**Background**

Technicians in server rooms often have to type at a machine that has no keyboard of its own. A loose keyboard gets lost or blocks the aisle. We need a keyboard drawer for a 19-inch rack: one height unit, with a wired keyboard and touchpad inside, that slides out for use and back in afterwards. It has no screen.

**Goals**

- Full 104-key layout with number pad at 19 mm pitch, lock lamps, two pointer buttons, and a touchpad with a finger area of at least 50 x 35 mm.
- Key travel of at least 3 mm, at 0.4 to 0.8 N.
- With the drawer out, every key and lamp stands at least 30 mm in front of the panel of the unit above.
- The drawer stays shut, and stays out during typing. One hand frees it with 50 N or less.
- The lead reaches a server socket 1 m from the drawer's back, and never hangs into the unit below.
- A failed keyboard can be replaced without replacing the drawer.

**Constraints**

- EIA-310, 1U: 482.6 mm wide, under 44.45 mm high, M6 holes at 465.1 x 31.75 mm, 450 mm between posts. Only the front posts carry it, and it is fitted from the front.
- Shut, at most 35 mm in front of the posts' face and 400 mm behind it, lead excluded.
- Mass 6 kg or less.
- With the drawer out, a typist's two hands lean on the keyboard's front edge with 80 N in all. Nothing may stay bent.
- Exposed metal is earthed through the rack.
- Power from one USB-A port: 5 V, 100 mA.
- Dry, air-conditioned room.
- 3,000 a year. The maker is a sheet-metal and plastics firm. It can etch circuits but not print them, and its tumbler takes only small blanks.

**Design reasoning**

**What one rack unit leaves**

I start with the two tight directions. In height the unit gives 44.45 mm, and I make the frame 43.6 mm. In width the posts leave 450 mm. I take 441 mm for the body, which leaves 4.5 mm a side to the posts. The slide screws end inside the sides' sheet, and the ears' bends end 0.5 mm short of the posts.

Inward from there come two 4 mm sides, 13.2 mm a side for slides and a 1.2 mm tray wall. That leaves 404.2 mm inside the tray. The key field takes 19.5 pitches, or 370.5 mm, so a 396 mm keyboard case fits and passes the tray's screw heads by 1.4 mm a side.

The touchpad can't go beside the keys: 370.5 + 60 mm is already too wide. It goes in front of the space bar, which only costs depth. The case becomes 237 mm deep. With the front ramp before it and the cable space behind, the body is 350 mm deep.

**Getting the lamps past the bezel above**

The lamps lie about 280 mm behind the drawer's front. A two-part slide of 325 mm opens about three quarters of its length, some 244 mm, and would leave lamps and function row inside the rack. I buy three-part ball slides with two stages of 160 mm. At 320 mm the lamps' rear edge stands 38 mm clear and the function row 57 mm.

The slides accept a side space of 12.7 to 13.5 mm, so 13.2 mm leaves room for paint and bend scatter. Their detents, 20 N shut and 20 N open, hold the drawer at both ends without a latch.

**A frame that hangs from two ears**

Only the front posts carry the drawer, so the ears take the whole tipping moment. The hands give 80 N x 0.26 m = 21 N·m. The moving drawer, about 3.4 kg centred some 175 mm out, adds 5.8 N·m. Each ear takes about 13 N·m, which over the 31.75 mm screw pitch is about 410 N at the upper screw. That screw pulls 8 mm from the bend. Half the ear's height, 21.8 mm, at 4 mm thick has a section modulus of 58.1 mm³, so the stress is about 56 MPa. Mild DC01 sheet, guaranteed to 140 MPa, would stand that; it is the sideways push below that asks for 4 mm and S355. Side and ear are one bent piece, with no joint at the worst place.

A closed box with a floor would be stiffer sideways. But the tray runs 1.5 mm above the frame's lower edge, and a 1.2 mm floor would leave it 0.3 mm. Raising the tray would only take the same room from above, where the highest caps already stand at about 41.9 of the 43.6 mm. I keep an open frame of two sides and a 2 mm rear wall, and accept that it is soft sideways.

It must still not come down when someone stumbles against the open drawer. Rack rails are often asked to hold 250 N, which at the drawer's front, 0.32 m out, makes 80 N·m. With 2.5 mm sides and a 1.5 mm rear wall I estimate that the frame would start to yield at about 115 N and give way at about 180 N. So the sides are 4 mm and the rear wall is 2 mm. At 250 N each side then takes about 37 N·m at its ear, and the rear wall about 3 N·m at each corner. The side's section modulus is 116 mm³, so the stress is about 315 MPa, under the 355 MPa of S355. Across the ear's slots only 30 mm of the height is left. There the ear may stay slightly bent, but it gives way only at about 43 N·m.

The tray, front panel and two keyboard rests are 1.2 mm DC01, welded together and then powder coated. The front panel folds into a ramp that leads down to the keyboard, and two tabs on its lip guide the keyboard's front edge. The handle is a bent 5 x 10 mm stainless bar with 22 mm of finger room.

Paint insulates, so threads and the backs of the ears are masked. In a dry, air-conditioned room this bare steel hardly rusts. Toothed washers under the screws of handle, tray and rear wall bite through the coating.

**107 keys in a thin case**

Separate switches would mean 321,000 soldered parts a year. One silicone sheet with 107 domes over three polyester films does the same work and lies flat. The two circuit films are 0.1 mm thick, with etched tracks since we can't print them. Between them lies a 0.075 mm spacer with 10 mm holes. Each cap travels 3.5 mm and the contact closes at 2.8 mm. I estimate the snap at 0.65 N.

The caps are ABS, in twelve shapes; three of the 107 are blank. Each has a 7 mm square plunger in a 10 mm guide and two hooks that snap in. On the eight long caps an off-centre press would tilt the plunger and jam it, so nine stainless wires make both ends go down together; Enter has two. The space bar also has two fins that stop it turning.

At rest every dome is pressed 0.3 mm, and I estimate that together they push the case halves apart with 40 N. Screws round the rim alone would let the middle bulge, so four small ones stand among the keys.

Each circuit film has two tails. They lie one on the other over bare pads of the controller board, pressed down by silicone strips under a 2 mm steel bar. The lower film's tracks face up, so its tails need through-contacts to reach the pads. Each pointer button bends on its own leaf over a bought tactile switch.

**Keeping the lead out of the unit below**

A loose loop of cable would sag through the open frame when the drawer moves. I tie it along two hinged links between the tray's back and the rear wall. With the drawer out, the pivots are 338 mm apart, so each link must exceed 169 mm. At 190 mm the pair stays a V and folds again when pushed. Folded, it lies in the 42 mm behind the tray. The lead uses about 0.55 m on this path, so I buy a 1.8 m one.

**Making it at 3,000 a year**

- The sides are turret-punched, tapped in the sheet and bent. The ears' slots lie only 2.8 mm from the bend, so a small press tool punches them after bending. The other sheet parts are laser-cut and, except for the clamp bar, bent, which needs no tooling of their own. Holes stay clear of bends and corners get reliefs. Only small blanks are tumbled; long ones are brushed.
- Cases, caps and buttons are injection moulded, with 2 mm case walls and draft on most faces along the pull. The dome sheet is compression moulded.
- Slides, USB lead, switches, feet and fasteners are bought.

**Putting it together**

1. Weld rests and front panel to the tray, coat the steel, and fit nuts and handle. A straight driver reaches the handle screws under the ramp's lip.
2. Screw the rear wall to the sides, then the slides to the sides, then the tray to the slides. Fit the cable arm.
3. Snap caps and wires into the upper case, after its light guide and touchpad.
4. Lay boards, films and dome sheet in the lower case, clamp the tails, fit the buttons, and close the case with 14 screws and the four small ones.
5. Lay the keyboard in the tray. Two cone pegs find holes in the rests. Lead the cable out and tie it.

**Check against the brief**

- Keys and lamps: met, 107 caps at 19 mm, three lamps, two buttons.
- Touchpad: met, 56 x 40.5 mm open to the finger.
- Key travel: met, 3.5 mm. Key force: to be tested.
- Clear of the unit above: met, 38 mm at the lamps.
- Staying shut and out, and release force: the detents hold with 20 N a slide at each end, so release takes 40 N if both let go together, plus friction; to be tested.
- Lead: reach met, about 1.25 m free behind the drawer. It is tied along the arm, but nothing on the unit holds it behind the drawer, so it must be tied to the rack there. The four hook-and-loop straps for this, and the fitting sheet that shows where they go, aren't in the model yet. Until they are added, keeping the lead out of the unit below stays open.
- Keyboard replacement: met. It lies loose, and fingers push it up through a 40 mm hole in the tray. The cable ties must be cut, and they sit deep in the rack, so it may be quicker to take the unit out.
- Rack fit: met, 482.6 x 43.6 mm, four slots on the standard pattern, and 441 mm between the posts, so it goes in from the front.
- Depth: met, 31 mm in front of the posts' face and 348 mm behind.
- Mass: 5.84 kg by calculation, of which the thicker sides and rear wall make 0.44 kg. That is only 0.16 kg under the limit; to be weighed.
- 80 N at the front edge: the ears have margin by calculation; the whole drawer is to be tested for lasting bend.
- Earthing: to be tested, because the path runs through the slides' balls. If they conduct poorly, an earth lead along the arm must join the tray to the rear wall.
- 100 mA: to be measured.

The main weak spot is a sideways push on the open drawer. By calculation the frame holds the 250 N often asked of rack rails, but with little to spare at the ears' slots, and I haven't calculated what the slides themselves stand sideways. Someone who stumbles against it could bring it down if they fail, so before release the open drawer must hold a 250 N push from either side. The dome sheet sheds small spills but is no seal.

design.py (build123d, millimetres) builds the pieces and their assembly, and ends with product, the parts list, where each made piece names the folder of its shop programs. Its other words: bodies: what moves as one, the first standing still; joins: how the copies of a body hold; joints: a tree, each at 0 in the pose drawn; after: joints that move first; holds_by: the pair that keeps a setting, or hand, or load; loops: pins that close a linkage; followers: pushed along until they touch; cables: drawn only; order: each copy with the way it comes from, and how far; show: about six seconds of the product at work; stands: false if it is held, hung or bolted down; mounted: what a wall, door or bench holds; along: threaded on before the wire is fixed; bends: pressed aside as the other moves; limbs: a latch, tab or flap that bends as part of its piece; carries: the load of its use; yearly: how many are made in a year; spec: the ratings, loads, sizes and flows of such a product; tools: tool points with their payload. Part 1 of 2:

FILE: design.py
"""1U rack drawer on ball slides, with a membrane keyboard and touchpad."""
from math import atan2, cos, degrees, radians, sin, sqrt, tan

from build123d import *


# Frame. EIA-310 19 inch, 1U: width, height and hole pattern
RACK_W, HEIGHT, RACK_HOLES, EAR_R = 482.6, 43.6, (465.1, 31.75), 2.5
EAR_SLOT = (10.5, 6.8)
MID = HEIGHT / 2
BODY_W, DEPTH, SIDE_T, REAR_T, REAR_TAB = 441, 350, 4, 2, 19  # thick enough for a 250 N push sideways on the open drawer
SIDE_X = BODY_W / 2 - SIDE_T
REAR_SCREWS = [(DEPTH - 11, z) for z in (-11, 11)]
OPENING, OPENING_PITCH, REAR_HOLE_Z = (47, 22), 107, 26
M3_CLOSE, M3_CLEAR, M4_CLEAR, CLINCH_HOLE = 3.2, 3.4, 4.5, 4.2
M3_WASHER, M4_WASHER = (3.2, 6, 0.4), (4.3, 8, 0.5)  # DIN 6797: their teeth bond handle, tray and rear wall through the paint

# Three-part ball slides, 35 mm series, fixed with M4 screws
SLIDE_W = 13.2  # side space: the slides take 12.7 to 13.5, after paint and the scatter of the bends
SLIDE_H, SLIDE_Y, SLIDE_LENGTHS, SLIDE_WEB = 35.3, 3, (325, 312, 302), 1.5
STAGE = 160  # stroke of each stage; both bring keys and lamps clear of a bezel above
OUTER_SCREWS = (40, 160, 260)
INNER_SCREWS = (64, 173, 292)  # the first stands clear of the ramp, so that a driver reaches it

# Drawer
SHEET, TRAY_Z, TRAY_TOP, TRAY_BACK, TRAY_TAB = 1.2, 1.5, 42, 306, 14
TRAY_X, FLOOR = SIDE_X - SLIDE_W, TRAY_Z + SHEET
PUSH_HOLE, PUSH_HOLE_Y = 40, 182
FRONT_W, FLANGE, RAMP_END = 431, 13, (52.5, 29.5)
LIP, LIP_LEAN, LOCATOR, LOCATOR_X = 5, 30, (30, 13.5), 120  # two long tabs of the ramp's lip lead the keyboard to its place
REST_X, REST_Y, REST_W, REST_H, REST_HOLE, REST_HOLE_Y = 137, 281, 40, 8, (7, 10), 12
HANDLE_PITCH, HANDLE_OUT, HANDLE_EDGE, HANDLE_THREAD = 94, 27, 1.5, 8
HANDLE_BAR, HANDLE_R = (5, 10), 7.5

# Cable arm
BRACKET_X, BRACKET_PITCH, BRACKET_W, BRACKET_TOP = 63.5, 12.5, 22, 10
BRACKET_DROP, PIVOT_OFF, POST_H = 17, 12, 16  # foot below the screws, pivot off the wall
LINK_L, LINK_H, LINK_T, LINK_R, LINK_WEB = 190, 14, 1, 4.5, 7.5
LINK_GAP, PIVOT_PLAY, RIVET_D = 0.4, 0.2, 4
STAGGER = LINK_T + LINK_GAP  # the front link hangs lower, so that the flanges interleave
TIES_AT, TIE_SLOT, TIE_Z = [LINK_L * k / 6 for k in (1, 3, 5)], (4, 1.5), 3
TRAY_HOLE_Z, LINK_Z = REAR_HOLE_Z - STAGGER, REAR_HOLE_Z - BRACKET_DROP + SHEET
BRACKET_HOLES = [s * BRACKET_X + k * BRACKET_PITCH / 2 for s in (1, -1) for k in (1, -1)]
REAR_PIVOT, FRONT_PIVOT = (BRACKET_X, DEPTH - REAR_T - PIVOT_OFF), (BRACKET_X, TRAY_BACK + PIVOT_OFF)
SPREAD = (REAR_PIVOT[1] - FRONT_PIVOT[1]) / 2
ELBOW = (BRACKET_X - sqrt(LINK_L**2 - SPREAD**2), FRONT_PIVOT[1] + SPREAD)
FOLD = degrees(atan2(SPREAD, BRACKET_X - ELBOW[0]))
ARM_Z = LINK_Z + LINK_H / 2
LINKS = {"rear link": Pos(*REAR_PIVOT, ARM_Z) * Rot(0, 0, FOLD), "front link": Pos(*FRONT_PIVOT, ARM_Z - STAGGER) * Rot(0, 0, -FOLD) * Rot(180, 0, 0)}

# Keyboard case: y from its front edge, z from its underside
KB_W, KB_D, KB_H, KB_R, KB_Y, TILT = 396, 237, 23, 4, 61, 1.5
WALL, DRAFT, GROOVES = 2, 1, (73, 217)
SEAM, WELL_Z, WELL_T, RIB = 9, 17.5, 1.8, 1.2
SEAM_LIP, SEAM_PLAY = (1, 1.5), 0.4  # the lower case's lip stands inside the upper case
DECK, CATCH_Z = KB_H - WALL, WELL_Z - WELL_T
KB = Pos(0, KB_Y, FLOOR + REST_H - (REST_Y - KB_Y) * tan(radians(TILT))) * Rot(TILT, 0, 0)
FEET, FOOT, FOOT_SEAT = [(s * 160, 9) for s in (-1, 1)], (10, 3), 0.5  # rubber
REST_PEGS, REST_PEG = [(s * REST_X, 231.5) for s in (-1, 1)], (6, 5)  # cones that find the rests' holes
SPACERS, SPACER = [(s * 170, KB_D) for s in (-1, 1)], 6  # ribs toward the tray's back wall
CABLE_X, CABLE_Z, CABLE_D = 92, 13.5, 3.5
NECK, CRADLE_W = 6, 18  # the strain relief's square neck, and its seat on the lower case
LAMPS, LAMP_D, LAMP_PANEL = [(131 + 16 * i, 220) for i in range(3)], 3, (75, 6.5, 0.2)

# Keys: places in pitches, from the left front corner of the space bar's row
PITCH, FIELD_W, FIELD_Y, TRAVEL = 19, 19.5, 70.5, 3.5
WELLS = [(0, 6, 1, 1), (2, 6, 4, 1), (6.5, 6, 4, 1), (11, 6, 4, 1), (0, 0, 15, 5), (0, -1, 3, 1), (12, -1, 3, 1), (15.5, 0, 4, 7)]
RUNS = {  # cap: its (width, depth), (height, tilt), and runs of (first place, row, count)
    "Top row key": ((1, 1), (9.5, 4), [(0, 6, 1), (2, 6, 4), (6.5, 6, 4), (11, 6, 4), (0, 4, 15), (15.5, 6, 4), (15.5, 5, 4), (15.5, 4, 4)]),
    "Upper row key": ((1, 1), (9, 0), [(1.5, 3, 12), (15.5, 3, 4)]),
    "Home row key": ((1, 1), (8.5, -4), [(1.75, 2, 11), (15.5, 2, 4)]),
    "Lower row key": ((1, 1), (8.7, -8), [(2.25, 1, 10), (15.5, 1, 3), (0, 0, 3), (10, 0, 5), (17.5, 0, 1), (0, -1, 3), (12, -1, 3)]),
    "Tab key": ((1.5, 1), (9, 0), [(0, 3, 1)]),
    "Caps key": ((1.75, 1), (8.5, -4), [(0, 2, 1)]),
    "Left shift key": ((2.25, 1), (8.7, -8), [(0, 1, 1)]),
    "Right shift key": ((2.75, 1), (8.7, -8), [(12.25, 1, 1)]),
    "Space bar": ((7, 1), (9.3, -8), [(3, 0, 1)]),
    "Zero key": ((2, 1), (8.7, -8), [(15.5, 0, 1)]),
    "Enter key": ((1, 2), (8.7, 0), [(13.5, 2, 1)]),
    "Pad enter key": ((1, 2), (8.7, 0), [(18.5, 0, 1)]),
}
ENTER = [(-0.5, 1, -1, 1), (-1.25, 1, -1, 0)]  # its upright and its foot about the plunger: left, right, front, back
CAP_Z, CAP_GAP, CAP_WALL, CAP_ROOF, DISH = 21.5, 0.5, 1.2, 1.4, 0.6
CAP_SLOPE = (3, 3.3, 1.2)  # how far the top lies in: sides, front, back
STEM, STEM_BORE, STEM_WEB = 7, (4.8, 1.4), 1  # the plunger is an H, whose web presses the dome's stub
LEG, LEG_W, BARB_H = 2.9, 2.6, 1.7  # a hooked leg in each side of the H
NOSE_H = 1.4  # the H ends in a nose as round as the dome's crown; the dome's wall folds up 1 high beside it
GUIDE_Z, GUIDE_WALL, KEY_PLAY = (14.5, 24.5), 1.1, 0.15  # guides, fins and wires are greased
FINS, FIN, FIN_SLOT = [(s * 2 * PITCH, 0) for s in (-1, 1)], (1, 4), (3, 4.5)  # under the space bar; they run in slots of the well's floor
WIRE_D, WIRE_Y, WIRE_LEG, WIRE_R, WIRE_GROOVE = 1.2, -5.8, 11.5, 1.8, 1.35  # levelling wires
EYE, EYE_Y, EYE_NOTCH, EYE_LAND = (4.2, 1.1), 3.25, 1.4, 0.4  # the cap's forks for the wire
LEG_SLOT, HOOK_W, TONGUE, TONGUE_SLOT = EYE[0] + 1, 2, 10, 0.8  # each hook for a wire stands on a sprung tongue
SPANS = {"Short wire": 21, "Middle wire": 33, "Long wire": 100}
CROSSWISE, UNDER_FOOT = Rot(0, 0, 90), Pos((ENTER[1][0] + ENTER[1][1]) * PITCH / 2, -PITCH / 2)
WIRES = {  # wire: its cap, and its place about the plunger; Enter is levelled both ways
    "Short wire-1": ("Tab key", Pos()), "Short wire-2": ("Caps key", Pos()), "Short wire-3": ("Zero key", Pos()),
    "Short wire-4": ("Pad enter key", CROSSWISE), "Short wire-5": ("Enter key", CROSSWISE),
    "Middle wire-1": ("Left shift key", Pos()), "Middle wire-2": ("Right shift key", Pos()), "Middle wire-3": ("Enter key", UNDER_FOOT),
    "Long wire-1": ("Space bar", Pos()),
}
WIRE_RISE = degrees(atan2(TRAVEL / 2, EYE_Y - WIRE_Y))


def cell(u, row):
    return ((u - FIELD_W / 2) * PITCH, FIELD_Y + row * PITCH)


KEYS = [(name, u + i + w / 2, row + d / 2) for name, ((w, d), _, runs) in RUNS.items() for u, row, count in runs for i in range(count)]
DOMES = [cell(u, row) for _, u, row in KEYS]
WIRE_SPAN = {wire: SPANS[wire.split("-")[0]] for wire in WIRES}
WIRE_AT = {wire: Pos(*cell(u, row)) * place for wire, (cap, place) in WIRES.items() for name, u, row in KEYS if name == cap}

# Under the keys
FILM_T, FILM_GAP, CONTACT_HOLE = 0.1, 0.075, 10  # the polyester closes the gap with 0.15 N, so a key types as its dome snaps
FILM_W, FILM_Y, MAT_T = 375, (50, 207), 0.8
ROW_Z = SEAM + FILM_T + FILM_GAP
MAT_Z = ROW_Z + FILM_T
DOME_D, KNEE_D, CROWN_D, CROWN_T, DOME_WALL, STUB_D = 12, 10.5, 7, 1, 0.65, 2.5  # 40 Shore A: gives way at 0.65 N, returns with 0.4 N
PRELOAD, OVERTRAVEL, VENT = 0.3, 0.7, (1.5, 0.3)
PEGS = [cell(12, 5.5), cell(3, 5.5), cell(4, -0.2), cell(15.25, 0), cell(15.25, 6)]
PEG_D, FILM_FLOAT = 3, 1  # the films have a hole on the first peg, a slot on the second, and float round the rest
FIELD_SCREWS = [cell(u, 5.5) for u in (1, 6, 11, 14)]
WELL_SCREWS = [cell(u, 2) for u in (3, 7, 11)] + [cell(17.5, 3)]  # among the keys, they hold the cases together against the domes
RIM_SCREWS = [(x, 11) for x in (-186, -110, 60, 186)] + [(x, 41) for x in (-150, 40, 150)] + [(x, 226) for x in (-186, -70, 186)]
BOSS, SMALL_BOSS = (6, 2.3), (4.6, 1.7)  # outside and pilot, for 2.9 and 2.2 screws

# Controller and the clamp on the films' two tails
BOARD_T = 1.6
CONTROLLER, CONTROLLER_AT = (168, 25), (94, 221)
CONTROLLER_SCREWS = [(17, 228), (120, 213), (172, 229)]
CLAMP_AT, CLAMP_PITCH, TAIL = (47, 213), 31, (23, 6)
CLAMP_SCREWS = [(CLAMP_AT[0] + i * CLAMP_PITCH, CLAMP_AT[1]) for i in (-1, 0, 1)]
TAILS = [(CLAMP_AT[0] + s * CLAMP_PITCH / 2, CLAMP_AT[1]) for s in (-1, 1)]
CLAMP, STRIP_W, STRIP_T, SQUEEZE = (70, 9, 2), 4, 3, 0.6
CLAMP_Z = SEAM + 2 * FILM_T + STRIP_T - SQUEEZE
USB_SOCKET, PAD_SOCKET = (118, 227), (174.5, 216.5)

# Touchpad and buttons
PAD_X, PAD_Y, WINDOW, BEVEL = -59, 40.5, (60, 44.5), (2, 1.5)
BUTTON, BUTTON_Z, BUTTON_TOP, BUTTON_X = (28, 11.5), 15, 23.3, [PAD_X - 17, PAD_X + 17]
FACE, FACE_T, PAD_WING = (66, 51), 0.2, 30  # the board's wing carries its chip
PAD_PROPS = [(PAD_X + s * 31.5, y) for s in (-1, 1) for y in (22, 45)]
LEAF, LEAF_EYES, LEAF_PITCH = (24, 1.2), 34, 18  # wide, so that the button doesn't rock
LEAF_SCREWS = [(x + s * LEAF_PITCH / 2, LEAF_EYES) for x in BUTTON_X for s in (-1, 1)]
SWITCH_Y, SWITCH_H, CLICK, BUTTON_ROOM = 7, 5, 0.25, 0.9  # the button meets the case before it overloads the switch
BUTTON_BOARD, BUTTON_BOARD_AT = (68, 14), (PAD_X, 9.7)
BUTTON_BOARD_SCREWS = [(PAD_X + s * 29, BUTTON_BOARD_AT[1]) for s in (-1, 1)]
PAD_BOARD_Z = DECK - FACE_T - BOARD_T
PAD_OUT, PAD_IN, BUTTON_SOCKET = (PAD_X + 59.5, PAD_Y), (PAD_X + 48, PAD_Y - 22), (PAD_X, 13.2)  # sockets

SIDE_THREADS = REAR_SCREWS + [(y, 0) for y in OUTER_SCREWS]
PLUG_AT = Pos(-193, 444, 4) * Rot(0, 0, 10)
CUT, UP = Mode.SUBTRACT, (Align.CENTER, Align.CENTER, Align.MIN)


def folded(plane, points, t):
    """Section of bent sheet about its middle line; inside radii are one thickness."""
    with BuildSketch(plane) as section:
        with BuildLine():
            FilletPolyline(*points, radius=1.5 * t)
        trace(line_width=t)
    return section.sketch


def block(size, z0, z1, places=((0, 0),), r=0, draft=DRAFT, mode=Mode.ADD):
    """Drafted blocks, or round posts if size is a diameter: full size at z0, narrower toward z1."""
    with BuildPart() as one:
        with BuildSketch():
            if not isinstance(size, tuple):
                Circle(size / 2)
            elif r:
                RectangleRounded(*size, r)
            else:
                Rectangle(*size)
        extrude(amount=abs(z1 - z0), taper=draft)
    with Locations(*[Pos(x, y, z0) * Rot(180 * (z1 < z0), 0, 0) for x, y in places]):
        add(one.part, mode=mode)


def bore(plane, places, d):
    with BuildSketch(plane) as holes:
        with Locations(*places):
            Circle(d / 2)
    extrude(holes.sketch, amount=RACK_W, both=True, mode=CUT)


def cable_openings(y, opening_z, hole_z):
    with BuildSketch(Plane.XZ.offset(-y)) as holes:
        with Locations(*[(i * OPENING_PITCH, opening_z) for i in (-1, 0, 1)]):
            SlotOverall(*OPENING)
        with Locations(*[(x, hole_z) for x in BRACKET_HOLES]):
            Circle(CLINCH_HOLE / 2)
    extrude(holes.sketch, amount=REAR_T, mode=CUT)


def make_side():
    """Side wall and EIA-310 rack ear; turned over, it is the left one. Its threads and the ear's back stay bare, and earth it to the post."""
    half, tip = SIDE_T / 2, RACK_W / 2 - SIDE_X
    with BuildPart() as side:
        extrude(folded(Plane.XY, [(half, DEPTH), (half, half), (tip, half)], SIDE_T), amount=MID, both=True)
        fillet(side.edges().filter_by(Axis.Y).group_by(Axis.X)[-1], EAR_R)
        with BuildSketch(Plane.XZ):
            with Locations(*[(RACK_HOLES[0] / 2 - SIDE_X, s * RACK_HOLES[1] / 2) for s in (-1, 1)]):
                SlotOverall(*EAR_SLOT)
        extrude(amount=-SIDE_T, mode=CUT)
        bore(Plane.YZ, SIDE_THREADS, 4)  # tapped M4
    return side.part


def make_rear_wall():
    x, y = SIDE_X - REAR_T / 2, -REAR_T / 2
    with BuildPart() as wall:
        extrude(folded(Plane.XY, [(-x, -REAR_TAB), (-x, y), (x, y), (x, -REAR_TAB)], REAR_T), amount=HEIGHT, dir=(0, 0, 1))
        cable_openings(0, REAR_HOLE_Z, REAR_HOLE_Z)
        bore(Plane.YZ, [(v - DEPTH, MID + z) for v, z in REAR_SCREWS], M4_CLEAR)
    return wall.part


def make_tray():
    t = SHEET
    x, z, front, back = TRAY_X - t / 2, TRAY_Z + t / 2, 3 * t, TRAY_BACK - 3 * t - 0.1
    with BuildPart() as tray:
        pan = folded(Plane.XZ.offset(-front), [(-x, TRAY_TOP), (-x, z), (x, z), (x, TRAY_TOP)], t)
        extrude(pan, amount=back - front, dir=(0, 1, 0))
        wall = folded(Plane.YZ, [(back, z), (TRAY_BACK - t / 2, z), (TRAY_BACK - t / 2, TRAY_TOP)], t)
        extrude(wall, amount=TRAY_X - 3 * t, both=True)
        for s in (-1, 1):  # corner tabs, spot welded to the back wall and the front panel
            for y, top in ((back + 1.5 * t, TRAY_TOP), (1.5 * t, RAMP_END[1] - LIP - t)):
                tab = folded(Plane.XY.offset(top), [(s * x, PUSH_HOLE_Y), (s * x, y), (s * (TRAY_X - TRAY_TAB), y)], t)
                extrude(tab, amount=top - FLOOR - 2.5 * t, dir=(0, 0, -1))
        cable_openings(TRAY_BACK, MID, TRAY_HOLE_Z)
        bore(Plane.YZ, [(y, MID) for y in INNER_SCREWS], M4_CLEAR)
        bore(Plane.XY, [(0, PUSH_HOLE_Y)], PUSH_HOLE)
    return tray.part


def make_front_panel():
    half = SHEET / 2
    top, bottom = HEIGHT - half, TRAY_Z - half
    lip = Pos(0, *RAMP_END) * Rot(LIP_LEAN - 90, 0, 0)
    tip = (lip * Pos(0, LOCATOR[1])).position
    line = [(FLANGE, bottom), (half, bottom), (half, top), (FLANGE, top), RAMP_END, (tip.Y, tip.Z)]
    with BuildPart() as panel:
        extrude(folded(Plane.YZ, line, SHEET), amount=FRONT_W / 2, both=True)
        for s in (-1, 1):  # the ramp lies between the tray's walls
            with Locations((s * (TRAY_X - 1.5 * SHEET), FLANGE - SHEET, FLOOR)):
                Box(RACK_W, DEPTH, HEIGHT, align=(Align.MIN if s > 0 else Align.MAX, Align.MIN, Align.MIN), mode=CUT)
        fillet(panel.edges().filter_by(Axis.Z).filter_by(lambda e: abs(e.center().X) > FRONT_W / 2 - 1 and e.center().Y > FLANGE / 2), 2)
        with BuildSketch(Plane(lip * Pos(0, LIP + LOCATOR[1] / 2))):
            Rectangle(FRONT_W, LOCATOR[1])
            with GridLocations(2 * LOCATOR_X, 0, 2, 1):
                Rectangle(*LOCATOR, mode=CUT)
        extrude(amount=SHEET, both=True, mode=CUT)
        bore(Plane.XZ, [(s * HANDLE_PITCH / 2, MID) for s in (-1, 1)], M3_CLEAR)
    return panel.part


def make_rest():
    """Lifts the keyboard's rear edge, and takes its peg."""
    half, deep, slope = SHEET / 2, TRAY_BACK - SHEET - REST_Y, tan(radians(TILT))
    line = [(half, 0), (half, REST_H - half + half * slope), (deep - 0.02, REST_H - half + deep * slope)]
    with BuildPart() as rest:
        extrude(folded(Plane.YZ, line, SHEET), amount=REST_W / 2, both=True)
        with Locations(Pos(0, REST_HOLE_Y, REST_H) * Rot(TILT, 0, 0)):
            Box(*REST_HOLE, 4 * SHEET, mode=CUT)
    return rest.part


def make_handle():
    x, y = HANDLE_PITCH / 2, HANDLE_BAR[0] / 2 - HANDLE_OUT
    with BuildPart() as handle:
        with BuildLine():
            FilletPolyline((-x, 0), (-x, y), (x, y), (x, 0), radius=HANDLE_R)
        with BuildSketch(Plane.XZ):
            with Locations((-x, 0)):
                RectangleRounded(*HANDLE_BAR, HANDLE_EDGE)
        sweep()
        with BuildSketch(Plane.XZ):  # tapped M3
            with GridLocations(HANDLE_PITCH, 0, 2, 1):
                Circle(1.5)
        extrude(amount=HANDLE_THREAD, mode=CUT)
    return handle.part


def make_arm_bracket():
    half = SHEET / 2
    foot = half - BRACKET_DROP
    with BuildPart() as bracket:
        extrude(folded(Plane.YZ, [(half, BRACKET_TOP), (half, foot), (PIVOT_OFF + 6, foot)], SHEET), amount=BRACKET_W / 2, both=True)
        fillet(bracket.edges().filter_by(Axis.Z).group_by(Axis.Y)[-1], 5)
        fillet(bracket.edges().filter_by(Axis.Y).group_by(Axis.Z)[-1], 1.5)
        bore(Plane.XZ, [(s * BRACKET_PITCH / 2, 0) for s in (-1, 1)], M3_CLOSE)  # a close fit keeps the arm level
        bore(Plane.XY, [(0, PIVOT_OFF)], CLINCH_HOLE)
    return bracket.part


def make_arm_link():
    """A channel for the cable, from its pivot post to the riveted elbow."""
    web, z = LINK_WEB - LINK_T / 2, (LINK_H - LINK_T) / 2
    with BuildPart() as link:
        channel = folded(Plane.YZ.offset(-LINK_L / 2), [(-LINK_R, -z), (web, -z), (web, z), (-LINK_R, z)], LINK_T)
        extrude(channel, amount=LINK_L / 2 - 10, both=True)
        with BuildSketch(Plane.XY.offset(z), Plane.XY.offset(-z)):
            SlotCenterPoint((-LINK_L / 2, 0), (0, 0), 2 * LINK_R)
        extrude(amount=LINK_T / 2, both=True)
        bore(Plane.XY, [(0, 0)], CLINCH_HOLE + PIVOT_PLAY)
        bore(Plane.XY, [(-LINK_L, 0)], RIVET_D + PIVOT_PLAY)
        with BuildSketch(Plane.XZ):  # for cable ties
            with Locations(*[(-x, s * TIE_Z) for x in TIES_AT for s in (-1, 1)]):
                SlotOverall(*TIE_SLOT)
        extrude(amount=-LINK_WEB, mode=CUT)
    return link.part


def wells(margin, z):
    with BuildSketch(Plane.XY.offset(z)) as outline:
        for u, row, w, d in WELLS:
            with Locations(cell(u + w / 2, row + d / 2)):
                Rectangle(w * PITCH + 2 * margin, d * PITCH + 2 * margin)
        fillet(outline.vertices(), 1 + margin / 2)
    return outline.sketch


def case_block(inset, z0, z1, mode=Mode.ADD):
    block((KB_W - 2 * inset, KB_D - 2 * inset), z0, z1, [(0, KB_D / 2)], KB_R - inset, mode=mode)


def button_notches():
    block((BUTTON[0] + 1, 2 * BUTTON[1] + 1), KB_H, SEAM - 1, [(x, 0) for x in BUTTON_X], 1.8, mode=CUT)


def turn(name):
    """The mechanism of a key that is two rows deep lies crosswise."""
    return CROSSWISE if RUNS[name][0][1] > 1 else Pos()


def guides(names=RUNS):
    return [Pos(*cell(u, row)) * turn(name) for name, u, row in KEYS if name in names]

def hook_places():
    return [place * Pos(s * (WIRE_SPAN[wire] - LEG_SLOT - HOOK_W) / 2, WIRE_Y, WELL_Z) for wire, place in WIRE_AT.items() for s in (-1, 1)]

def make_upper_case():
    hole, groove = STEM + 2 * KEY_PLAY, WIRE_GROOVE
    with BuildPart() as guide:  # stands above and below the well's floor
        for z0, z1 in zip((CATCH_Z, WELL_Z), GUIDE_Z):
            block((hole + 2 * GUIDE_WALL + 0.1,) * 2, z0, z1, draft=0.5)
    with BuildPart() as shaft:  # two ledges in it stop the plunger both ways
        block((hole, hole), WELL_Z, GUIDE_Z[1], draft=-0.5)
        block((hole, hole), WELL_Z, GUIDE_Z[0], draft=0)
        block((LEG_W + 1, 1), CATCH_Z, WELL_Z, [(0, s * (LEG + KEY_PLAY + 0.5)) for s in (-1, 1)], draft=0, mode=CUT)
    with BuildPart() as hook:  # holds a levelling wire in its groove
        with BuildSketch(Plane.YZ):
            y = groove / 2
            Polygon((y, 0), (y + RIB, 0), (y + RIB, y + 1.1), (0, y + 1.1), (-0.4, y + 0.7), (-0.4, y + 0.3), (-0.1, y), (y, y), align=None)
        extrude(amount=HOOK_W / 2, both=True)
    with BuildPart() as ribs:  # keep the dome sheet flat between the rows
        for u, row, w, d in WELLS:
            block((w * PITCH, RIB), CATCH_Z, MAT_Z + MAT_T, [cell(u + w / 2, k) for k in range(row, row + d + (row >= 0))], draft=0.5)
        block((PITCH + 2, 4), MAT_Z, CATCH_Z, [cell(u, row) for _, u, row in KEYS if row % 1 == 0], mode=CUT)
    with BuildPart() as case:
        case_block(0, SEAM, KB_H)
        fillet(case.edges().group_by(Axis.Z)[-1], WALL)
        case_block(WALL, SEAM, DECK, CUT)
        fillet(case.edges().filter_by_position(Axis.Z, DECK - 0.01, DECK + 0.01), 0.5)
        case_block(WALL / 2, SEAM, SEAM + SEAM_LIP[1] + 0.2, CUT)
        extrude(wells(CAP_GAP + WELL_T, DECK), amount=CATCH_Z - DECK, taper=DRAFT)
        extrude(wells(CAP_GAP, KB_H), amount=WELL_Z - KB_H, taper=DRAFT, mode=CUT)
        with Locations(*[(0, y, KB_H) for y in GROOVES]):
            Box(KB_W, 0.6, 0.8, mode=CUT)
        with Locations((KB_W / 2, GROOVES[1], KB_H)):
            Box(*LAMP_PANEL, align=(Align.MAX, Align.MIN, Align.MAX), mode=CUT)
        block(tuple(w - 2 * BEVEL[0] for w in WINDOW), KB_H, DECK, [(PAD_X, PAD_Y)], 0.5, draft=0, mode=CUT)
        block(WINDOW, KB_H, KB_H - BEVEL[1], [(PAD_X, PAD_Y)], BEVEL[0] + 0.5, draft=degrees(atan2(*BEVEL)), mode=CUT)
        button_notches()
        block(LAMP_D + 0.2, KB_H, DECK, LAMPS, draft=0, mode=CUT)
        block((CRADLE_W + 2 * SEAM_PLAY, 4 * WALL), SEAM, CABLE_Z + NECK / 2, [(CABLE_X, KB_D)], mode=CUT)  # closes over the cable's cradle
        block(BOSS[0], DECK, SEAM, FIELD_SCREWS + RIM_SCREWS, draft=0.5)
        block(BOSS[1] + 0.1, SEAM, DECK, FIELD_SCREWS + RIM_SCREWS, draft=0.5, mode=CUT)
        add(ribs.part)
        block(SMALL_BOSS[0], CATCH_Z, SEAM, WELL_SCREWS, draft=0.5)
        block(SMALL_BOSS[1] + 0.05, SEAM, CATCH_Z, WELL_SCREWS, draft=0.5, mode=CUT)
        with Locations(*guides()):
            add(guide.part)
            add(shaft.part, mode=CUT)
        with Locations(*[place * Pos(x, y, CATCH_Z) for place in guides(["Space bar"]) for x, y in FINS]):
            Box(*FIN_SLOT, WELL_T, align=UP, mode=CUT)
        with BuildPart(mode=CUT):  # the wires' grooves, and slots for their legs
            for wire, span in WIRE_SPAN.items():
                with Locations(WIRE_AT[wire]):
                    with Locations((0, WIRE_Y, WELL_Z)):
                        Box(span, groove, groove)
                    with Locations(*[(s * span / 2, 0, CATCH_Z) for s in (-1, 1)]):
                        Box(LEG_SLOT, groove - 2 * WIRE_Y, WELL_T, align=UP)
            with Locations(*[place * Pos(0, 0, -WELL_T) for place in hook_places()]):
                Box(HOOK_W, groove, WELL_T, align=UP)
                with Locations(*[(s * (HOOK_W + TONGUE_SLOT) / 2, (TONGUE - groove) / 2) for s in (-1, 1)]):
                    Box(TONGUE_SLOT, TONGUE, WELL_T, align=UP)
        with Locations(*hook_places()):
            add(hook.part)
    return case.part


def make_lower_case():
    """Its raised platform backs the films."""
    deep, middle = FILM_Y[1] - FILM_Y[0], (0, sum(FILM_Y) / 2)
    board_z, under = SEAM - BOARD_T, SEAM - WALL
    with BuildPart() as case:  # inside and underside
        case_block(0, SEAM, 0)
        fillet(case.edges().group_by(Axis.Z)[0], WALL)
        case_block(WALL / 2 + SEAM_PLAY, SEAM, SEAM + SEAM_LIP[1])
        case_block(WALL / 2 + SEAM_PLAY + SEAM_LIP[0], SEAM + SEAM_LIP[1], WALL, CUT)
        fillet(case.edges().filter_by_position(Axis.Z, WALL - 0.01, WALL + 0.01), 0.5)
        block((FILM_W + 1, deep + 1), WALL, SEAM, [middle], 3)
        block((FILM_W + 1 - 2 * WALL, deep + 1 - 2 * WALL), 0, under, [middle], 1, mode=CUT)
        block((FILM_W - 1, RIB), under, 1, [cell(FIELD_W / 2, row) for row in (1, 4)], draft=0.5)
        block((RIB, deep - 1), under, 1, [(i * FILM_W / 5, middle[1]) for i in (-1.5, -0.5, 0.5, 1.5)], draft=0.5)
        block((BUTTON[0], WALL - 0.1), SEAM, BUTTON_Z - BUTTON_ROOM, [(x, WALL / 2) for x in BUTTON_X])  # closes the notch under a button
        block(PEG_D, SEAM, SEAM + 3, PEGS)
        block((CRADLE_W, WALL - 0.1), SEAM, CABLE_Z + NECK / 2 - 0.2, [(CABLE_X, KB_D - WALL / 2)])
        block((NECK + 0.3, 4 * WALL), CABLE_Z + NECK / 2, CABLE_Z - NECK / 2, [(CABLE_X, KB_D)], mode=CUT)
        block(FOOT[0] + 0.6, 0, FOOT_SEAT, FEET, mode=CUT)
        block((WALL, SPACER + 1), SEAM, WALL, [(x, y + (SPACER - 1) / 2) for x, y in SPACERS])
        block(REST_PEG[0], 0, -REST_PEG[1], REST_PEGS, draft=15)
        block(2.4, WALL, -REST_PEG[1] / 2, REST_PEGS, draft=5, mode=CUT)
        block(10.5, WALL, SEAM, RIM_SCREWS)
        block(6.6, 0, under, RIM_SCREWS, mode=CUT)
        block(3.3, SEAM, under, FIELD_SCREWS + RIM_SCREWS, draft=0, mode=CUT)
        block(2.6, SEAM, under, WELL_SCREWS, draft=0, mode=CUT)
        block(3, WALL, PAD_BOARD_Z, PAD_PROPS, draft=0.5)
        block((2 * CLAMP_PITCH, 1.5), WALL, board_z, [CLAMP_AT])
        for places, top in ((CONTROLLER_SCREWS + BUTTON_BOARD_SCREWS, board_z), (CLAMP_SCREWS, CLAMP_Z), (LEAF_SCREWS, BUTTON_Z)):
            block(SMALL_BOSS[0], WALL, top, places, draft=0.5)
            block(SMALL_BOSS[1] + 0.05, top, max(top - 7, WALL - 0.4), places, draft=0.5, mode=CUT)
        block(2.3, 0, BUTTON_Z - 8.5, LEAF_SCREWS, draft=0.5, mode=CUT)
    return case.part


def cap_top(name, drop):
    """Cuts a cap's dished top (the space bar's is crowned), or the roof under it."""
    (w, _), (height, tilt), _ = RUNS[name]
    crowned, reach = name == "Space bar", -ENTER[1][0] if name == "Enter key" else w / 2
    half, sag = (PITCH / 2, -2 * DISH) if crowned else (reach * PITCH, 2 * DISH if reach < 0.75 else 1.3 * DISH)
    place = Pos(0, (CAP_SLOPE[1] - CAP_SLOPE[2]) / 2, height - drop) * Rot(tilt, 0, 0) * Rot(0, 0, 90 * crowned)
    with BuildSketch(Plane(place * Plane.XZ.location)) as top:
        with BuildLine():
            ThreePointArc((-half - 1, sag), (0, 0), (half + 1, sag))
            Polyline((half + 1, sag), (half + 1, 10), (-half - 1, 10), (-half - 1, sag))
        make_face()
    extrude(top.sketch, amount=KB_W, both=True, mode=CUT)


def cap_form(name, inset):
    (w, d), (height, _), _ = RUNS[name]
    cells = ENTER if name == "Enter key" else [(-w / 2, w / 2, -d / 2, d / 2)]
    with BuildPart() as form:
        for z, r in ((0, 1), (height + 2, 2)):
            side, front, back = (CAP_GAP + inset + s * z / height for s in CAP_SLOPE)
            with BuildSketch(Plane.XY.offset(z)) as outline:
                for x0, x1, y0, y1 in cells:
                    with Locations((x0 * PITCH + side, y0 * PITCH + front)):
                        Rectangle((x1 - x0) * PITCH - 2 * side, (y1 - y0) * PITCH - front - back, align=Align.MIN)
                fillet(outline.vertices(), r - inset / 2)
        loft(ruled=True)
        cap_top(name, CAP_ROOF if inset else 0)
    return form.part


def eye_notch():
    """Takes a wire's leg on a short land, and flares so that the leg can swing; it is open toward +x."""
    h, z = EYE_NOTCH / 2, WELL_Z + TRAVEL / 2 - CAP_Z
    with BuildPart() as notch:
        with BuildSketch(Plane.YZ.offset(-WIRE_D / 2 - 0.3)):
            half = [(-EYE_LAND, h), (EYE_LAND / 2, h), (EYE[1], h + 0.25)]
            Polygon(*[(y, z - v) for y, v in half], *[(y, z + v) for y, v in reversed(half)], align=None)
        extrude(amount=EYE[0] - 1)
    return notch.part


def eyes(span, top):
    """Two forks, each on a rib that runs out to the cap's wall."""
    y, thick = EYE_Y + (EYE[1] - EYE_LAND) / 2, EYE[1] + 0.2
    with BuildPart() as pair:
        block((EYE[0] + 0.2, thick), top, WELL_Z + TRAVEL / 2 - CAP_Z - 2, [(span / 2, y)], draft=0.5)
        block((PITCH, thick), top, 0.5, [((span + PITCH) / 2, y)], draft=0.5)
        add(Pos(span / 2, EYE_Y) * eye_notch(), mode=CUT)
        mirror(about=Plane.YZ)
    return pair.part


def fins(top):
    """Two pointed blades, which keep the space bar from turning about its plunger."""
    grow = 2 * (top - CATCH_Z + CAP_Z) * tan(radians(0.5))
    with BuildPart() as pair:
        block(tuple(size + grow for size in FIN), top, GUIDE_Z[0] - CAP_Z, FINS, draft=0.5)
        chamfer(pair.edges().filter_by(Axis.X).group_by(Axis.Z)[0], 1)
    return pair.part


def keycap(name):
    """A shell on a square plunger: its shoulder stops it below, and the barbs of its legs above."""
    top = RUNS[name][1][0] + 2
    shoulder, catch = WELL_Z + TRAVEL - CAP_Z, CATCH_Z - CAP_Z
    tip, slit = catch - BARB_H, (STEM_BORE[0] - LEG_W) / 2
    with BuildPart() as stem:
        block((STEM + 2 * (top - shoulder) * tan(radians(0.5)),) * 2, top, tip, draft=0.5)
        block(STEM_BORE, tip, top, [(0, s * (STEM_WEB + STEM_BORE[1]) / 2) for s in (-1, 1)], draft=0.5, mode=CUT)
        block((slit, 3), tip, shoulder, [(i * (LEG_W + slit) / 2, j * LEG) for i in (-1, 1) for j in (-1, 1)], draft=0.5, mode=CUT)
        with BuildSketch(Plane.YZ):
            Polygon((LEG, shoulder), (LEG, catch), (STEM, catch), (STEM, shoulder), align=None)
            Polygon((LEG - 0.1, tip), (STEM, tip), (STEM, catch - 0.5), (STEM / 2, catch - 0.5), align=None)
            mirror(about=Plane.YZ)
        extrude(amount=(LEG_W + slit) / 2, both=True, mode=CUT)
        with BuildPart(mode=CUT):  # the flanges' corners stand back from the nose
            block((STEM - LEG_W - slit, 2 * STEM), tip, tip + NOSE_H, [(s * STEM / 2, 0) for s in (-1, 1)], draft=0)
            block(CROWN_D, tip + NOSE_H, tip, draft=0.5, mode=CUT)
    with BuildPart() as inside:
        add(turn(name) * stem.part)
        if name == "Space bar":
            add(fins(top))
        for wire, (cap, place) in WIRES.items():
            if cap == name:
                add(place * eyes(WIRE_SPAN[wire], top))
    with BuildPart() as cap:
        add(cap_form(name, 0))
        fillet(max(cap.faces().filter_by(GeomType.CYLINDER), key=lambda f: f.area).edges(), 0.5)
        add(cap_form(name, CAP_WALL) - inside.part, mode=CUT)
        add(inside.part.split(Plane.XY, Keep.BOTTOM))
    return cap.part


def make_top_row_key():
    return keycap("Top row key")


def make_upper_row_key():
    return keycap("Upper row key")


def make_home_row_key():
    return keycap("Home row key")


def make_lower_row_key():
    return keycap("Lower row key")


def make_tab_key():
    return keycap("Tab key")


def make_caps_key():
    return keycap("Caps key")


def make_left_shift_key():
    return keycap("Left shift key")


def make_right_shift_key():
    return keycap("Right shift key")


def make_space_bar():
    return keycap("Space bar")


def make_zero_key():
    return keycap("Zero key")


def make_enter_key():
    return keycap("Enter key")


def make_pad_enter_key():
    return keycap("Pad enter key")


def levelling_wire(span):
    with BuildPart() as wire:
        with BuildLine():
            FilletPolyline((-span / 2, WIRE_LEG), (-span / 2, 0), (span / 2, 0), (span / 2, WIRE_LEG), radius=WIRE_R)
        with BuildSketch(Plane.XZ.offset(-WIRE_LEG)):
            with Locations((-span / 2, 0)):
                Circle(WIRE_D / 2)
        sweep()
    return wire.part


def make_short_wire():
    return levelling_wire(SPANS["Short wire"])


def make_middle_wire():
    return levelling_wire(SPANS["Middle wire"])


def make_long_wire():
    return levelling_wire(SPANS["Long wire"])


def membrane(t, tails=(), holes=(), floats=True):
    snug = PEG_D + 0.2
    with BuildPart() as layer:
        with BuildSketch():
            with Locations((0, sum(FILM_Y) / 2)):
                RectangleRounded(FILM_W, FILM_Y[1] - FILM_Y[0], 2)
            for x, y in tails:
                with Locations((x, y + TAIL[1] / 2)):
                    Rectangle(TAIL[0], 2 * TAIL[1], align=(Align.CENTER, Align.MAX))
            for places, d in ((FIELD_SCREWS, BOSS[0] + 2 * FILM_FLOAT), (WELL_SCREWS, SMALL_BOSS[0] + 2 * FILM_FLOAT), (PEGS, snug), (holes, CONTACT_HOLE)):
                if places:
                    with Locations(*places):
                        Circle(d / 2, mode=CUT)
            if floats:
                with Locations(PEGS[1]):
                    SlotCenterToCenter(2 * FILM_FLOAT, snug, mode=CUT)
                with Locations(*PEGS[2:]):
                    Circle(PEG_D / 2 + FILM_FLOAT, mode=CUT)
        extrude(amount=t)
    return layer.part


def make_column_film():
    return membrane(FILM_T, TAILS)


def make_spacer_film():
    """Has no tails, so that the clamp presses the row film's tracks onto the column film's."""
    return membrane(FILM_GAP, holes=DOMES)


def make_row_film():
    return membrane(FILM_T, TAILS)


def make_dome_sheet():
    top, stub = CATCH_Z - BARB_H + PRELOAD - MAT_Z, PRELOAD + TRAVEL - OVERTRAVEL - FILM_GAP
    under = top - CROWN_T
    bell = [(DOME_D / 2, 0), (DOME_D / 2, MAT_T), (KNEE_D / 2, (MAT_T + under) / 2), (CROWN_D / 2, under)]
    with BuildPart() as dome:
        with BuildSketch(Plane.XZ):
            Polygon(*bell, (CROWN_D / 2, top), (0, top), (0, stub), (STUB_D / 2, stub), (STUB_D / 2 + 0.2, under),
                    *[(r - DOME_WALL, z) for r, z in reversed(bell)], align=None)
        revolve()
    with BuildPart() as sheet:
        add(membrane(MAT_T, floats=False))
        with Locations(*DOMES):
            Cylinder(DOME_D / 2 - DOME_WALL, MAT_T, align=UP, mode=CUT)
            add(dome.part)
        with Locations(*{(0, y) for _, y in DOMES}):  # the air under each row of domes leaves at the sheet's ends
            Box(KB_W, *VENT, align=UP, mode=CUT)
    return sheet.part


def plate(size, t, middle=(0, 0), holes=(), r=1):
    """A flat piece about its middle; holes are (places on the keyboard, diameter)."""
    with BuildPart() as flat:
        with BuildSketch():
            RectangleRounded(*size, r)
            for places, d in holes:
                with Locations(*[(x - middle[0], y - middle[1]) for x, y in places]):
                    Circle(d / 2, mode=CUT)
        extrude(amount=t)
    return flat.part


def make_controller_board():
    return plate(CONTROLLER, BOARD_T, CONTROLLER_AT, [(CONTROLLER_SCREWS, 2.5), (CLAMP_SCREWS, SMALL_BOSS[0] + 0.4)])


def make_button_board():
    return plate(BUTTON_BOARD, BOARD_T, BUTTON_BOARD_AT, [(BUTTON_BOARD_SCREWS, 2.5)])


def make_touchpad_board():
    return plate((FACE[0] + PAD_WING, FACE[1]), BOARD_T)


def make_touchpad_face():
    return plate(FACE, FACE_T, r=2)


def make_clamp_bar():
    return plate(CLAMP[:2], CLAMP[2], CLAMP_AT, [(CLAMP_SCREWS, 2.5)])


def make_pressure_strip():
    return plate((TAIL[0], STRIP_W), STRIP_T)


def make_light_guide():
    places = [(x - LAMPS[1][0], 0) for x, _ in LAMPS]
    with BuildPart() as guide:
        block((2 * places[2][0] + 6, 6), 0, -1.5, r=1)
        block(LAMP_D, 0, WALL - LAMP_PANEL[2], places)
        block(LAMP_D, -1.5, SEAM + 2.5 - DECK, places)
    return guide.part


def make_button():
    """A cap on a leaf that two screws hold to the lower case; its pin stands on the switch."""
    w, d = BUTTON
    top = BUTTON_TOP - BUTTON_Z
    with BuildPart() as button:
        block(BUTTON, 0, top, [(0, d / 2)], 1.5)
        fillet(button.edges().group_by(Axis.Z)[-1], 0.8)
        block((w - 3, d - 3), 0, top - 1.5, [(0, d / 2)], 0.5, mode=CUT)
        block(2.5, top - 1.5, SEAM + SWITCH_H - BUTTON_Z, [(0, SWITCH_Y)], draft=0.5)
        with BuildSketch():
            with Locations((0, d - 1)):
                Rectangle(LEAF[0], LEAF_EYES + 3 - d + 1, align=(Align.CENTER, Align.MIN))
            with Locations(*[(s * LEAF_PITCH / 2, LEAF_EYES) for s in (-1, 1)]):
                Circle(1.2, mode=CUT)
        extrude(amount=LEAF[1])
    return button.part


# Bought parts
def slide_member(stage):
    race, lug, caught = SLIDE_H - 2 * SLIDE_WEB, 4, 4 + STAGE
    metal, hollow, lugs = [  # bands are (from, to, height, radius) off the side wall; lugs are (from, to, start)
        ([(0, 9, SLIDE_H, 4)], [(SLIDE_WEB, 7.5, race, 2.5), (5, SLIDE_W, 27.6, 1)], [(1, 3.7, 0), (1, 7, SLIDE_LENGTHS[1])]),
        ([(SLIDE_WEB + 0.05, 7.45, race - 0.1, 2.45), (4.2, 11.8, 27, 1.5)], [(0, 4.2, 24, 0.3), (5.4, 10.6, 24, 1), (8, SLIDE_W, 21, 1)],
         [(2, 5, caught), (5, 9, 0), (5, 12, SLIDE_LENGTHS[2])]),
        ([(5.45, 10.55, 23.9, 1), (8, SLIDE_W, 20.6, 1)], [(4, 10, 17, 0.3)], [(6.5, 11, caught)])][stage]
    with BuildPart() as member:
        with BuildSketch(Plane.XZ):
            for bands, mode in ((metal, Mode.ADD), (hollow, CUT)):
                for x0, x1, h, r in bands:
                    with Locations((-(x0 + x1) / 2, 0)):
                        RectangleRounded(x1 - x0, h, r, mode=mode)
        extrude(amount=-SLIDE_LENGTHS[stage])
        for x0, x1, y in lugs:
            with Locations(*[(-(x0 + x1) / 2, y + lug / 2, z) for z in (-6.5, 6.5)]):
                Box(x1 - x0, lug, 3)
        bore(Plane.YZ, [(y - SLIDE_Y, 0) for y in OUTER_SCREWS], 9 if stage else M4_CLEAR)
        if stage == 2:
            bore(Plane.YZ, [(y - SLIDE_Y, 0) for y in INNER_SCREWS], 4)
    return member.part


def screw(d, length, head_d, head_h):
    with BuildPart() as part:
        Cylinder(head_d / 2, head_h, align=UP)
        fillet(part.edges().sort_by(Axis.Z)[-1], 0.6 * head_h)
        block(d, 0, -length, draft=0)
        with BuildSketch(Plane.XY.offset(head_h)):
            RegularPolygon(d / 3, 6)
        extrude(amount=-head_h / 2, mode=CUT)
    return part.part

def turned(*outline):
    with BuildPart() as part:
        with BuildSketch(Plane.XZ):
            Polygon(*outline, align=None)
        revolve()
    return part.part

def washer(bore_d, d, t):
    return turned((bore_d / 2, 0), (d / 2, 0), (d / 2, t), (bore_d / 2, t))


def strain_relief():
    """A square neck between two flanges, and a boot."""
    with BuildPart() as relief:
        block((NECK, NECK), -WALL, 0, draft=0)
        block((NECK + 4, NECK), -WALL, -WALL - 1.4, draft=0)
        block((NECK + 4, NECK), 0, 1.2, draft=0)
        block(NECK - 0.4, 1.2, 5, draft=7)
        bore(Plane.XY, [(0, 0)], CABLE_D)
    return relief.part


def usb_shell():
    """USB type A: 12 x 4.5."""
    with BuildPart() as shell:
        Box(12, 12, 4.5, align=(Align.MAX, Align.CENTER, Align.CENTER))
        with Locations((-12, 0, 1)):
            Box(17, 11.4, 1.9, mode=CUT)
    return shell.part


def usb_grip():
    """USB type A: the overmould is 16 x 8 at most."""
    with BuildPart() as grip:
        with BuildSketch():
            Polygon((0, -8), (20, -8), (28, -5), (28, 5), (20, 8), (0, 8), align=None)
        extrude(amount=4, both=True)
        fillet(grip.edges(), 1.2)
        with Locations(*[(x, 0) for x in (30, 33, 36)]):
            Cylinder(3.3, 2, rotation=(0, 90, 0))
        with Locations((32, 0)):
            Cylinder(2.4, 10, rotation=(0, 90, 0))
    return grip.part


def at(point, axis):
    return Plane(point, z_dir=axis).location


def on_kb(places, z, flip=False):
    return [KB * Pos(x, y, z) * Rot(180 * flip, 0, 0) for x, y in places]


def keys(name, cap):
    return [KB * Pos(*cell(u, row), CAP_Z) * cap for kind, u, row in KEYS if kind == name]


def wires(kind, wire):
    return [KB * place * Pos(0, WIRE_Y, WELL_Z) * Rot(WIRE_RISE, 0, 0) * wire for copy, place in WIRE_AT.items() if copy.startswith(kind)]


if __name__ == "__main__":
    SIDES = (1, -1)
    sides = [Pos(s * SIDE_X, 0, MID) * Rot(0, 90 - 90 * s, 0) for s in SIDES]
    side, rest, bracket, link, button, strip = make_side(), make_rest(), make_arm_bracket(), make_arm_link(), make_button(), make_pressure_strip()
    outer, middle, inner = (slide_member(stage) for stage in range(3))
    m4x5, m3x5, m3x8 = screw(4, 5, 7.6, 2.2), screw(3, 5, 5.6, 2.4), screw(3, 8, 5.7, 1.65)
    case_screw, small_screw = screw(2.9, 9.5, 5.5, 2.4), screw(2.2, 6.5, 4.2, 1.8)
    m3_washer, m4_washer = washer(*M3_WASHER), washer(*M4_WASHER)
    frame_seats = [at((s * (SIDE_X - REAR_T), y, MID + z), (-s, 0, 0)) for s in SIDES for y, z in REAR_SCREWS]
    tray_seats = [at((s * (TRAY_X - SHEET), y, MID), (-s, 0, 0)) for s in SIDES for y in INNER_SCREWS]
    handle_seats = [at((s * HANDLE_PITCH / 2, SHEET, MID), (0, 1, 0)) for s in SIDES]
    nut = turned((1.5, -0.9), (2.1, -0.9), (2.1, 0), (3.15, 0), (3.15, 1.5), (1.5, 1.5))
    post = turned((1.5, 0), (2.1, 0), (2.1, POST_H), (1.5, POST_H))
    shank, under = RIVET_D / 2, -LINK_H - STAGGER - PIVOT_PLAY
    rivet = turned((0, under - 1), (3.3, under - 0.8), (3.5, under), (shank, under), (shank, 0), (3, 0), (2.8, 0.7), (1.9, 0.9), (1.3, 0), (1.3, -1.5), (0, -1.5))
    foot = turned((0, 0), (0, -FOOT[1]), (FOOT[0] / 2 - 0.8, -FOOT[1]), (FOOT[0] / 2, 0))
    switch, plunger = plate((6, 6), 3.5, holes=[([(0, 0)], 3.6)], r=0.3), turned((0, 1), (1.75, 1), (1.75, SWITCH_H), (0, SWITCH_H))
    switches = on_kb([(x, SWITCH_Y) for x in BUTTON_X], SEAM)
    small_screws = on_kb(CONTROLLER_SCREWS + BUTTON_BOARD_SCREWS, SEAM) + on_kb(CLAMP_SCREWS, CLAMP_Z + CLAMP[2]) + on_kb(LEAF_SCREWS, BUTTON_Z + LEAF[1])
    small_screws += on_kb(WELL_SCREWS, SEAM - WALL, True)
    posts = [(*REAR_PIVOT, LINK_Z - SHEET), (*FRONT_PIVOT, LINK_Z - SHEET - STAGGER)]
    assembly = Compound(children=[
        *[place * side for place in sides],  # Side
        Pos(0, DEPTH, 0) * make_rear_wall(),  # Rear wall-1
        *[seat * m4_washer for seat in frame_seats + tray_seats],  # Toothed washer
        *[seat * Pos(0, 0, M4_WASHER[2]) * m4x5 for seat in frame_seats],  # Frame screw
        *[place * Pos(0, SLIDE_Y, 0) * outer for place in sides],  # Slide outer
        *[place * Pos(0, SLIDE_Y, 0) * middle for place in sides],  # Slide middle
        *[place * Pos(0, SLIDE_Y, 0) * inner for place in sides],  # Slide inner
        *[at((s * (SIDE_X - SLIDE_WEB), y, MID), (-s, 0, 0)) * m4x5 for s in SIDES for y in OUTER_SCREWS],  # Slide screw
        make_tray(),  # Tray-1
        make_front_panel(),  # Front panel-1
        *[Pos(s * REST_X, REST_Y, FLOOR) * rest for s in SIDES],  # Rest
        *[seat * Pos(0, 0, M4_WASHER[2]) * m4x5 for seat in tray_seats],  # Tray screw
        Pos(0, 0, MID) * make_handle(),  # Handle-1
        *[seat * m3_washer for seat in handle_seats],  # Handle washer
        *[seat * Pos(0, 0, M3_WASHER[2]) * m3x8 for seat in handle_seats],  # Handle screw
        Pos(BRACKET_X, DEPTH - REAR_T, REAR_HOLE_Z) * Rot(0, 0, 180) * bracket,  # Arm bracket-1
        Pos(BRACKET_X, TRAY_BACK, TRAY_HOLE_Z) * bracket,  # Arm bracket-2
        *[at((x, DEPTH, REAR_HOLE_Z), (0, 1, 0)) * nut for x in BRACKET_HOLES[:2]],  # Clinch nut
        *[at((x, TRAY_BACK - SHEET, TRAY_HOLE_Z), (0, -1, 0)) * nut for x in BRACKET_HOLES],  # Clinch nut
        *[at((x, DEPTH - REAR_T - SHEET, REAR_HOLE_Z), (0, -1, 0)) * m3x5 for x in BRACKET_HOLES[:2]],  # Bracket screw
        *[at((x, TRAY_BACK + SHEET, TRAY_HOLE_Z), (0, 1, 0)) * m3x5 for x in BRACKET_HOLES[:2]],  # Bracket screw
        *[Pos(*p) * post for p in posts],  # Pivot post
        *[Pos(x, y, z + POST_H) * m3x5 for x, y, z in posts],  # Pivot screw
        *[place * link for place in LINKS.values()],  # Arm link
        Pos(*ELBOW, LINK_Z + LINK_H) * rivet,  # Elbow rivet-1
        KB * make_lower_case(),  # Lower case-1
        *[place * foot for place in on_kb(FEET, FOOT_SEAT)],  # Foot
        KB * make_upper_case(),  # Upper case-1
        *[place * case_screw for place in on_kb(FIELD_SCREWS + RIM_SCREWS, SEAM - WALL, True)],  # Case screw
        KB * Pos(0, 0, SEAM) * make_column_film(),  # Column film-1
        KB * Pos(0, 0, SEAM + FILM_T) * make_spacer_film(),  # Spacer film-1
        KB * Pos(0, 0, ROW_Z) * make_row_film(),  # Row film-1
        KB * Pos(0, 0, MAT_Z) * make_dome_sheet(),  # Dome sheet-1
        KB * Pos(*CONTROLLER_AT, SEAM - BOARD_T) * make_controller_board(),  # Controller board-1
        *[place * strip for place in on_kb(TAILS, CLAMP_Z - STRIP_T)],  # Pressure strip
        KB * Pos(*CLAMP_AT, CLAMP_Z) * make_clamp_bar(),  # Clamp bar-1
        KB * Pos(*LAMPS[1], DECK) * make_light_guide(),  # Light guide-1
        KB * Pos(PAD_X, PAD_Y, DECK - FACE_T) * make_touchpad_face(),  # Touchpad face-1
        KB * Pos(PAD_X + PAD_WING / 2, PAD_Y, PAD_BOARD_Z) * make_touchpad_board(),  # Touchpad board-1
        KB * Pos(*BUTTON_BOARD_AT, SEAM - BOARD_T) * make_button_board(),  # Button board-1
        *[place * switch for place in switches],  # Switch
        *[place * plunger for place in switches],  # Switch plunger
        *[place * button for place in on_kb([(x, 0) for x in BUTTON_X], BUTTON_Z)],  # Button
        *[place * small_screw for place in small_screws],  # Small screw
        KB * Pos(CABLE_X, KB_D, CABLE_Z) * Rot(-90, 0, 0) * strain_relief(),  # Strain relief-1
        PLUG_AT * usb_grip(),  # Plug grip-1
        PLUG_AT * usb_shell(),  # Plug shell-1
        *wires("Short wire", make_short_wire()),  # Short wire
        *wires("Middle wire", make_middle_wire()),  # Middle wire
        *wires("Long wire", make_long_wire()),  # Long wire
        *keys("Top row key", make_top_row_key()),  # Top row key
        *keys("Upper row key", make_upper_row_key()),  # Upper row key
        *keys("Home row key", make_home_row_key()),  # Home row key
        *keys("Lower row key", make_lower_row_key()),  # Lower row key
        *keys("Tab key", make_tab_key()),  # Tab key
        *keys("Caps key", make_caps_key()),  # Caps key
        *keys("Left shift key", make_left_shift_key()),  # Left shift key
        *keys("Right shift key", make_right_shift_key()),  # Right shift key
        *keys("Space bar", make_space_bar()),  # Space bar
        *keys("Zero key", make_zero_key()),  # Zero key
        *keys("Enter key", make_enter_key()),  # Enter key
        *keys("Pad enter key", make_pad_enter_key()),  # Pad enter key
    ])


def named(name, first, last=None):
    return [f"{name}-{i}" for i in range(first if last else 1, (last or first) + 1)]


def made(material, finish, *names, **more):
    return {name: {"folder": name.lower().replace(" ", "_"), "material": material, "finish": finish, **more} for name in names}


def bought(what, finish, *names, **more):
    return {name: {"bought": what, "finish": finish, **more} for name in names}


def kb(x, y, z):
    return list((KB * Pos(x, y, z)).position)


def kb_way(x, y, z):
    return list((Rot(TILT, 0, 0) * Pos(x, y, z)).position)


def wire_way(wire, x, y, z=0):
    """A direction in the frame of a levelling wire."""
    return kb_way(*(Rot(*WIRE_AT[wire].orientation) * Pos(x, y, z)).position)


def put(copies, way=None, travel=40):
    return {"put": copies if isinstance(copies, list) else [copies]} | ({"from": way, "travel": travel} if way else {})


X, Y, Z = [1, 0, 0], [0, 1, 0], [0, 0, 1]
LEFT, FRONT, DOWN, KB_UP, KB_DOWN = [-1, 0, 0], [0, -1, 0], [0, 0, -1], kb_way(0, 0, 1), kb_way(0, 0, -1)
CAPS = [f"{name}-{i + 1}" for name in RUNS for i in range(len(guides([name])))]
TYPED = ["Caps key-1", "Upper row key-4", "Upper row key-9", "Upper row key-5", "Space bar-1", "Enter key-1"]
LEVELLED = {cap: [wire for wire in WIRES if WIRES[wire][0] == cap] for cap, _ in WIRES.values()}
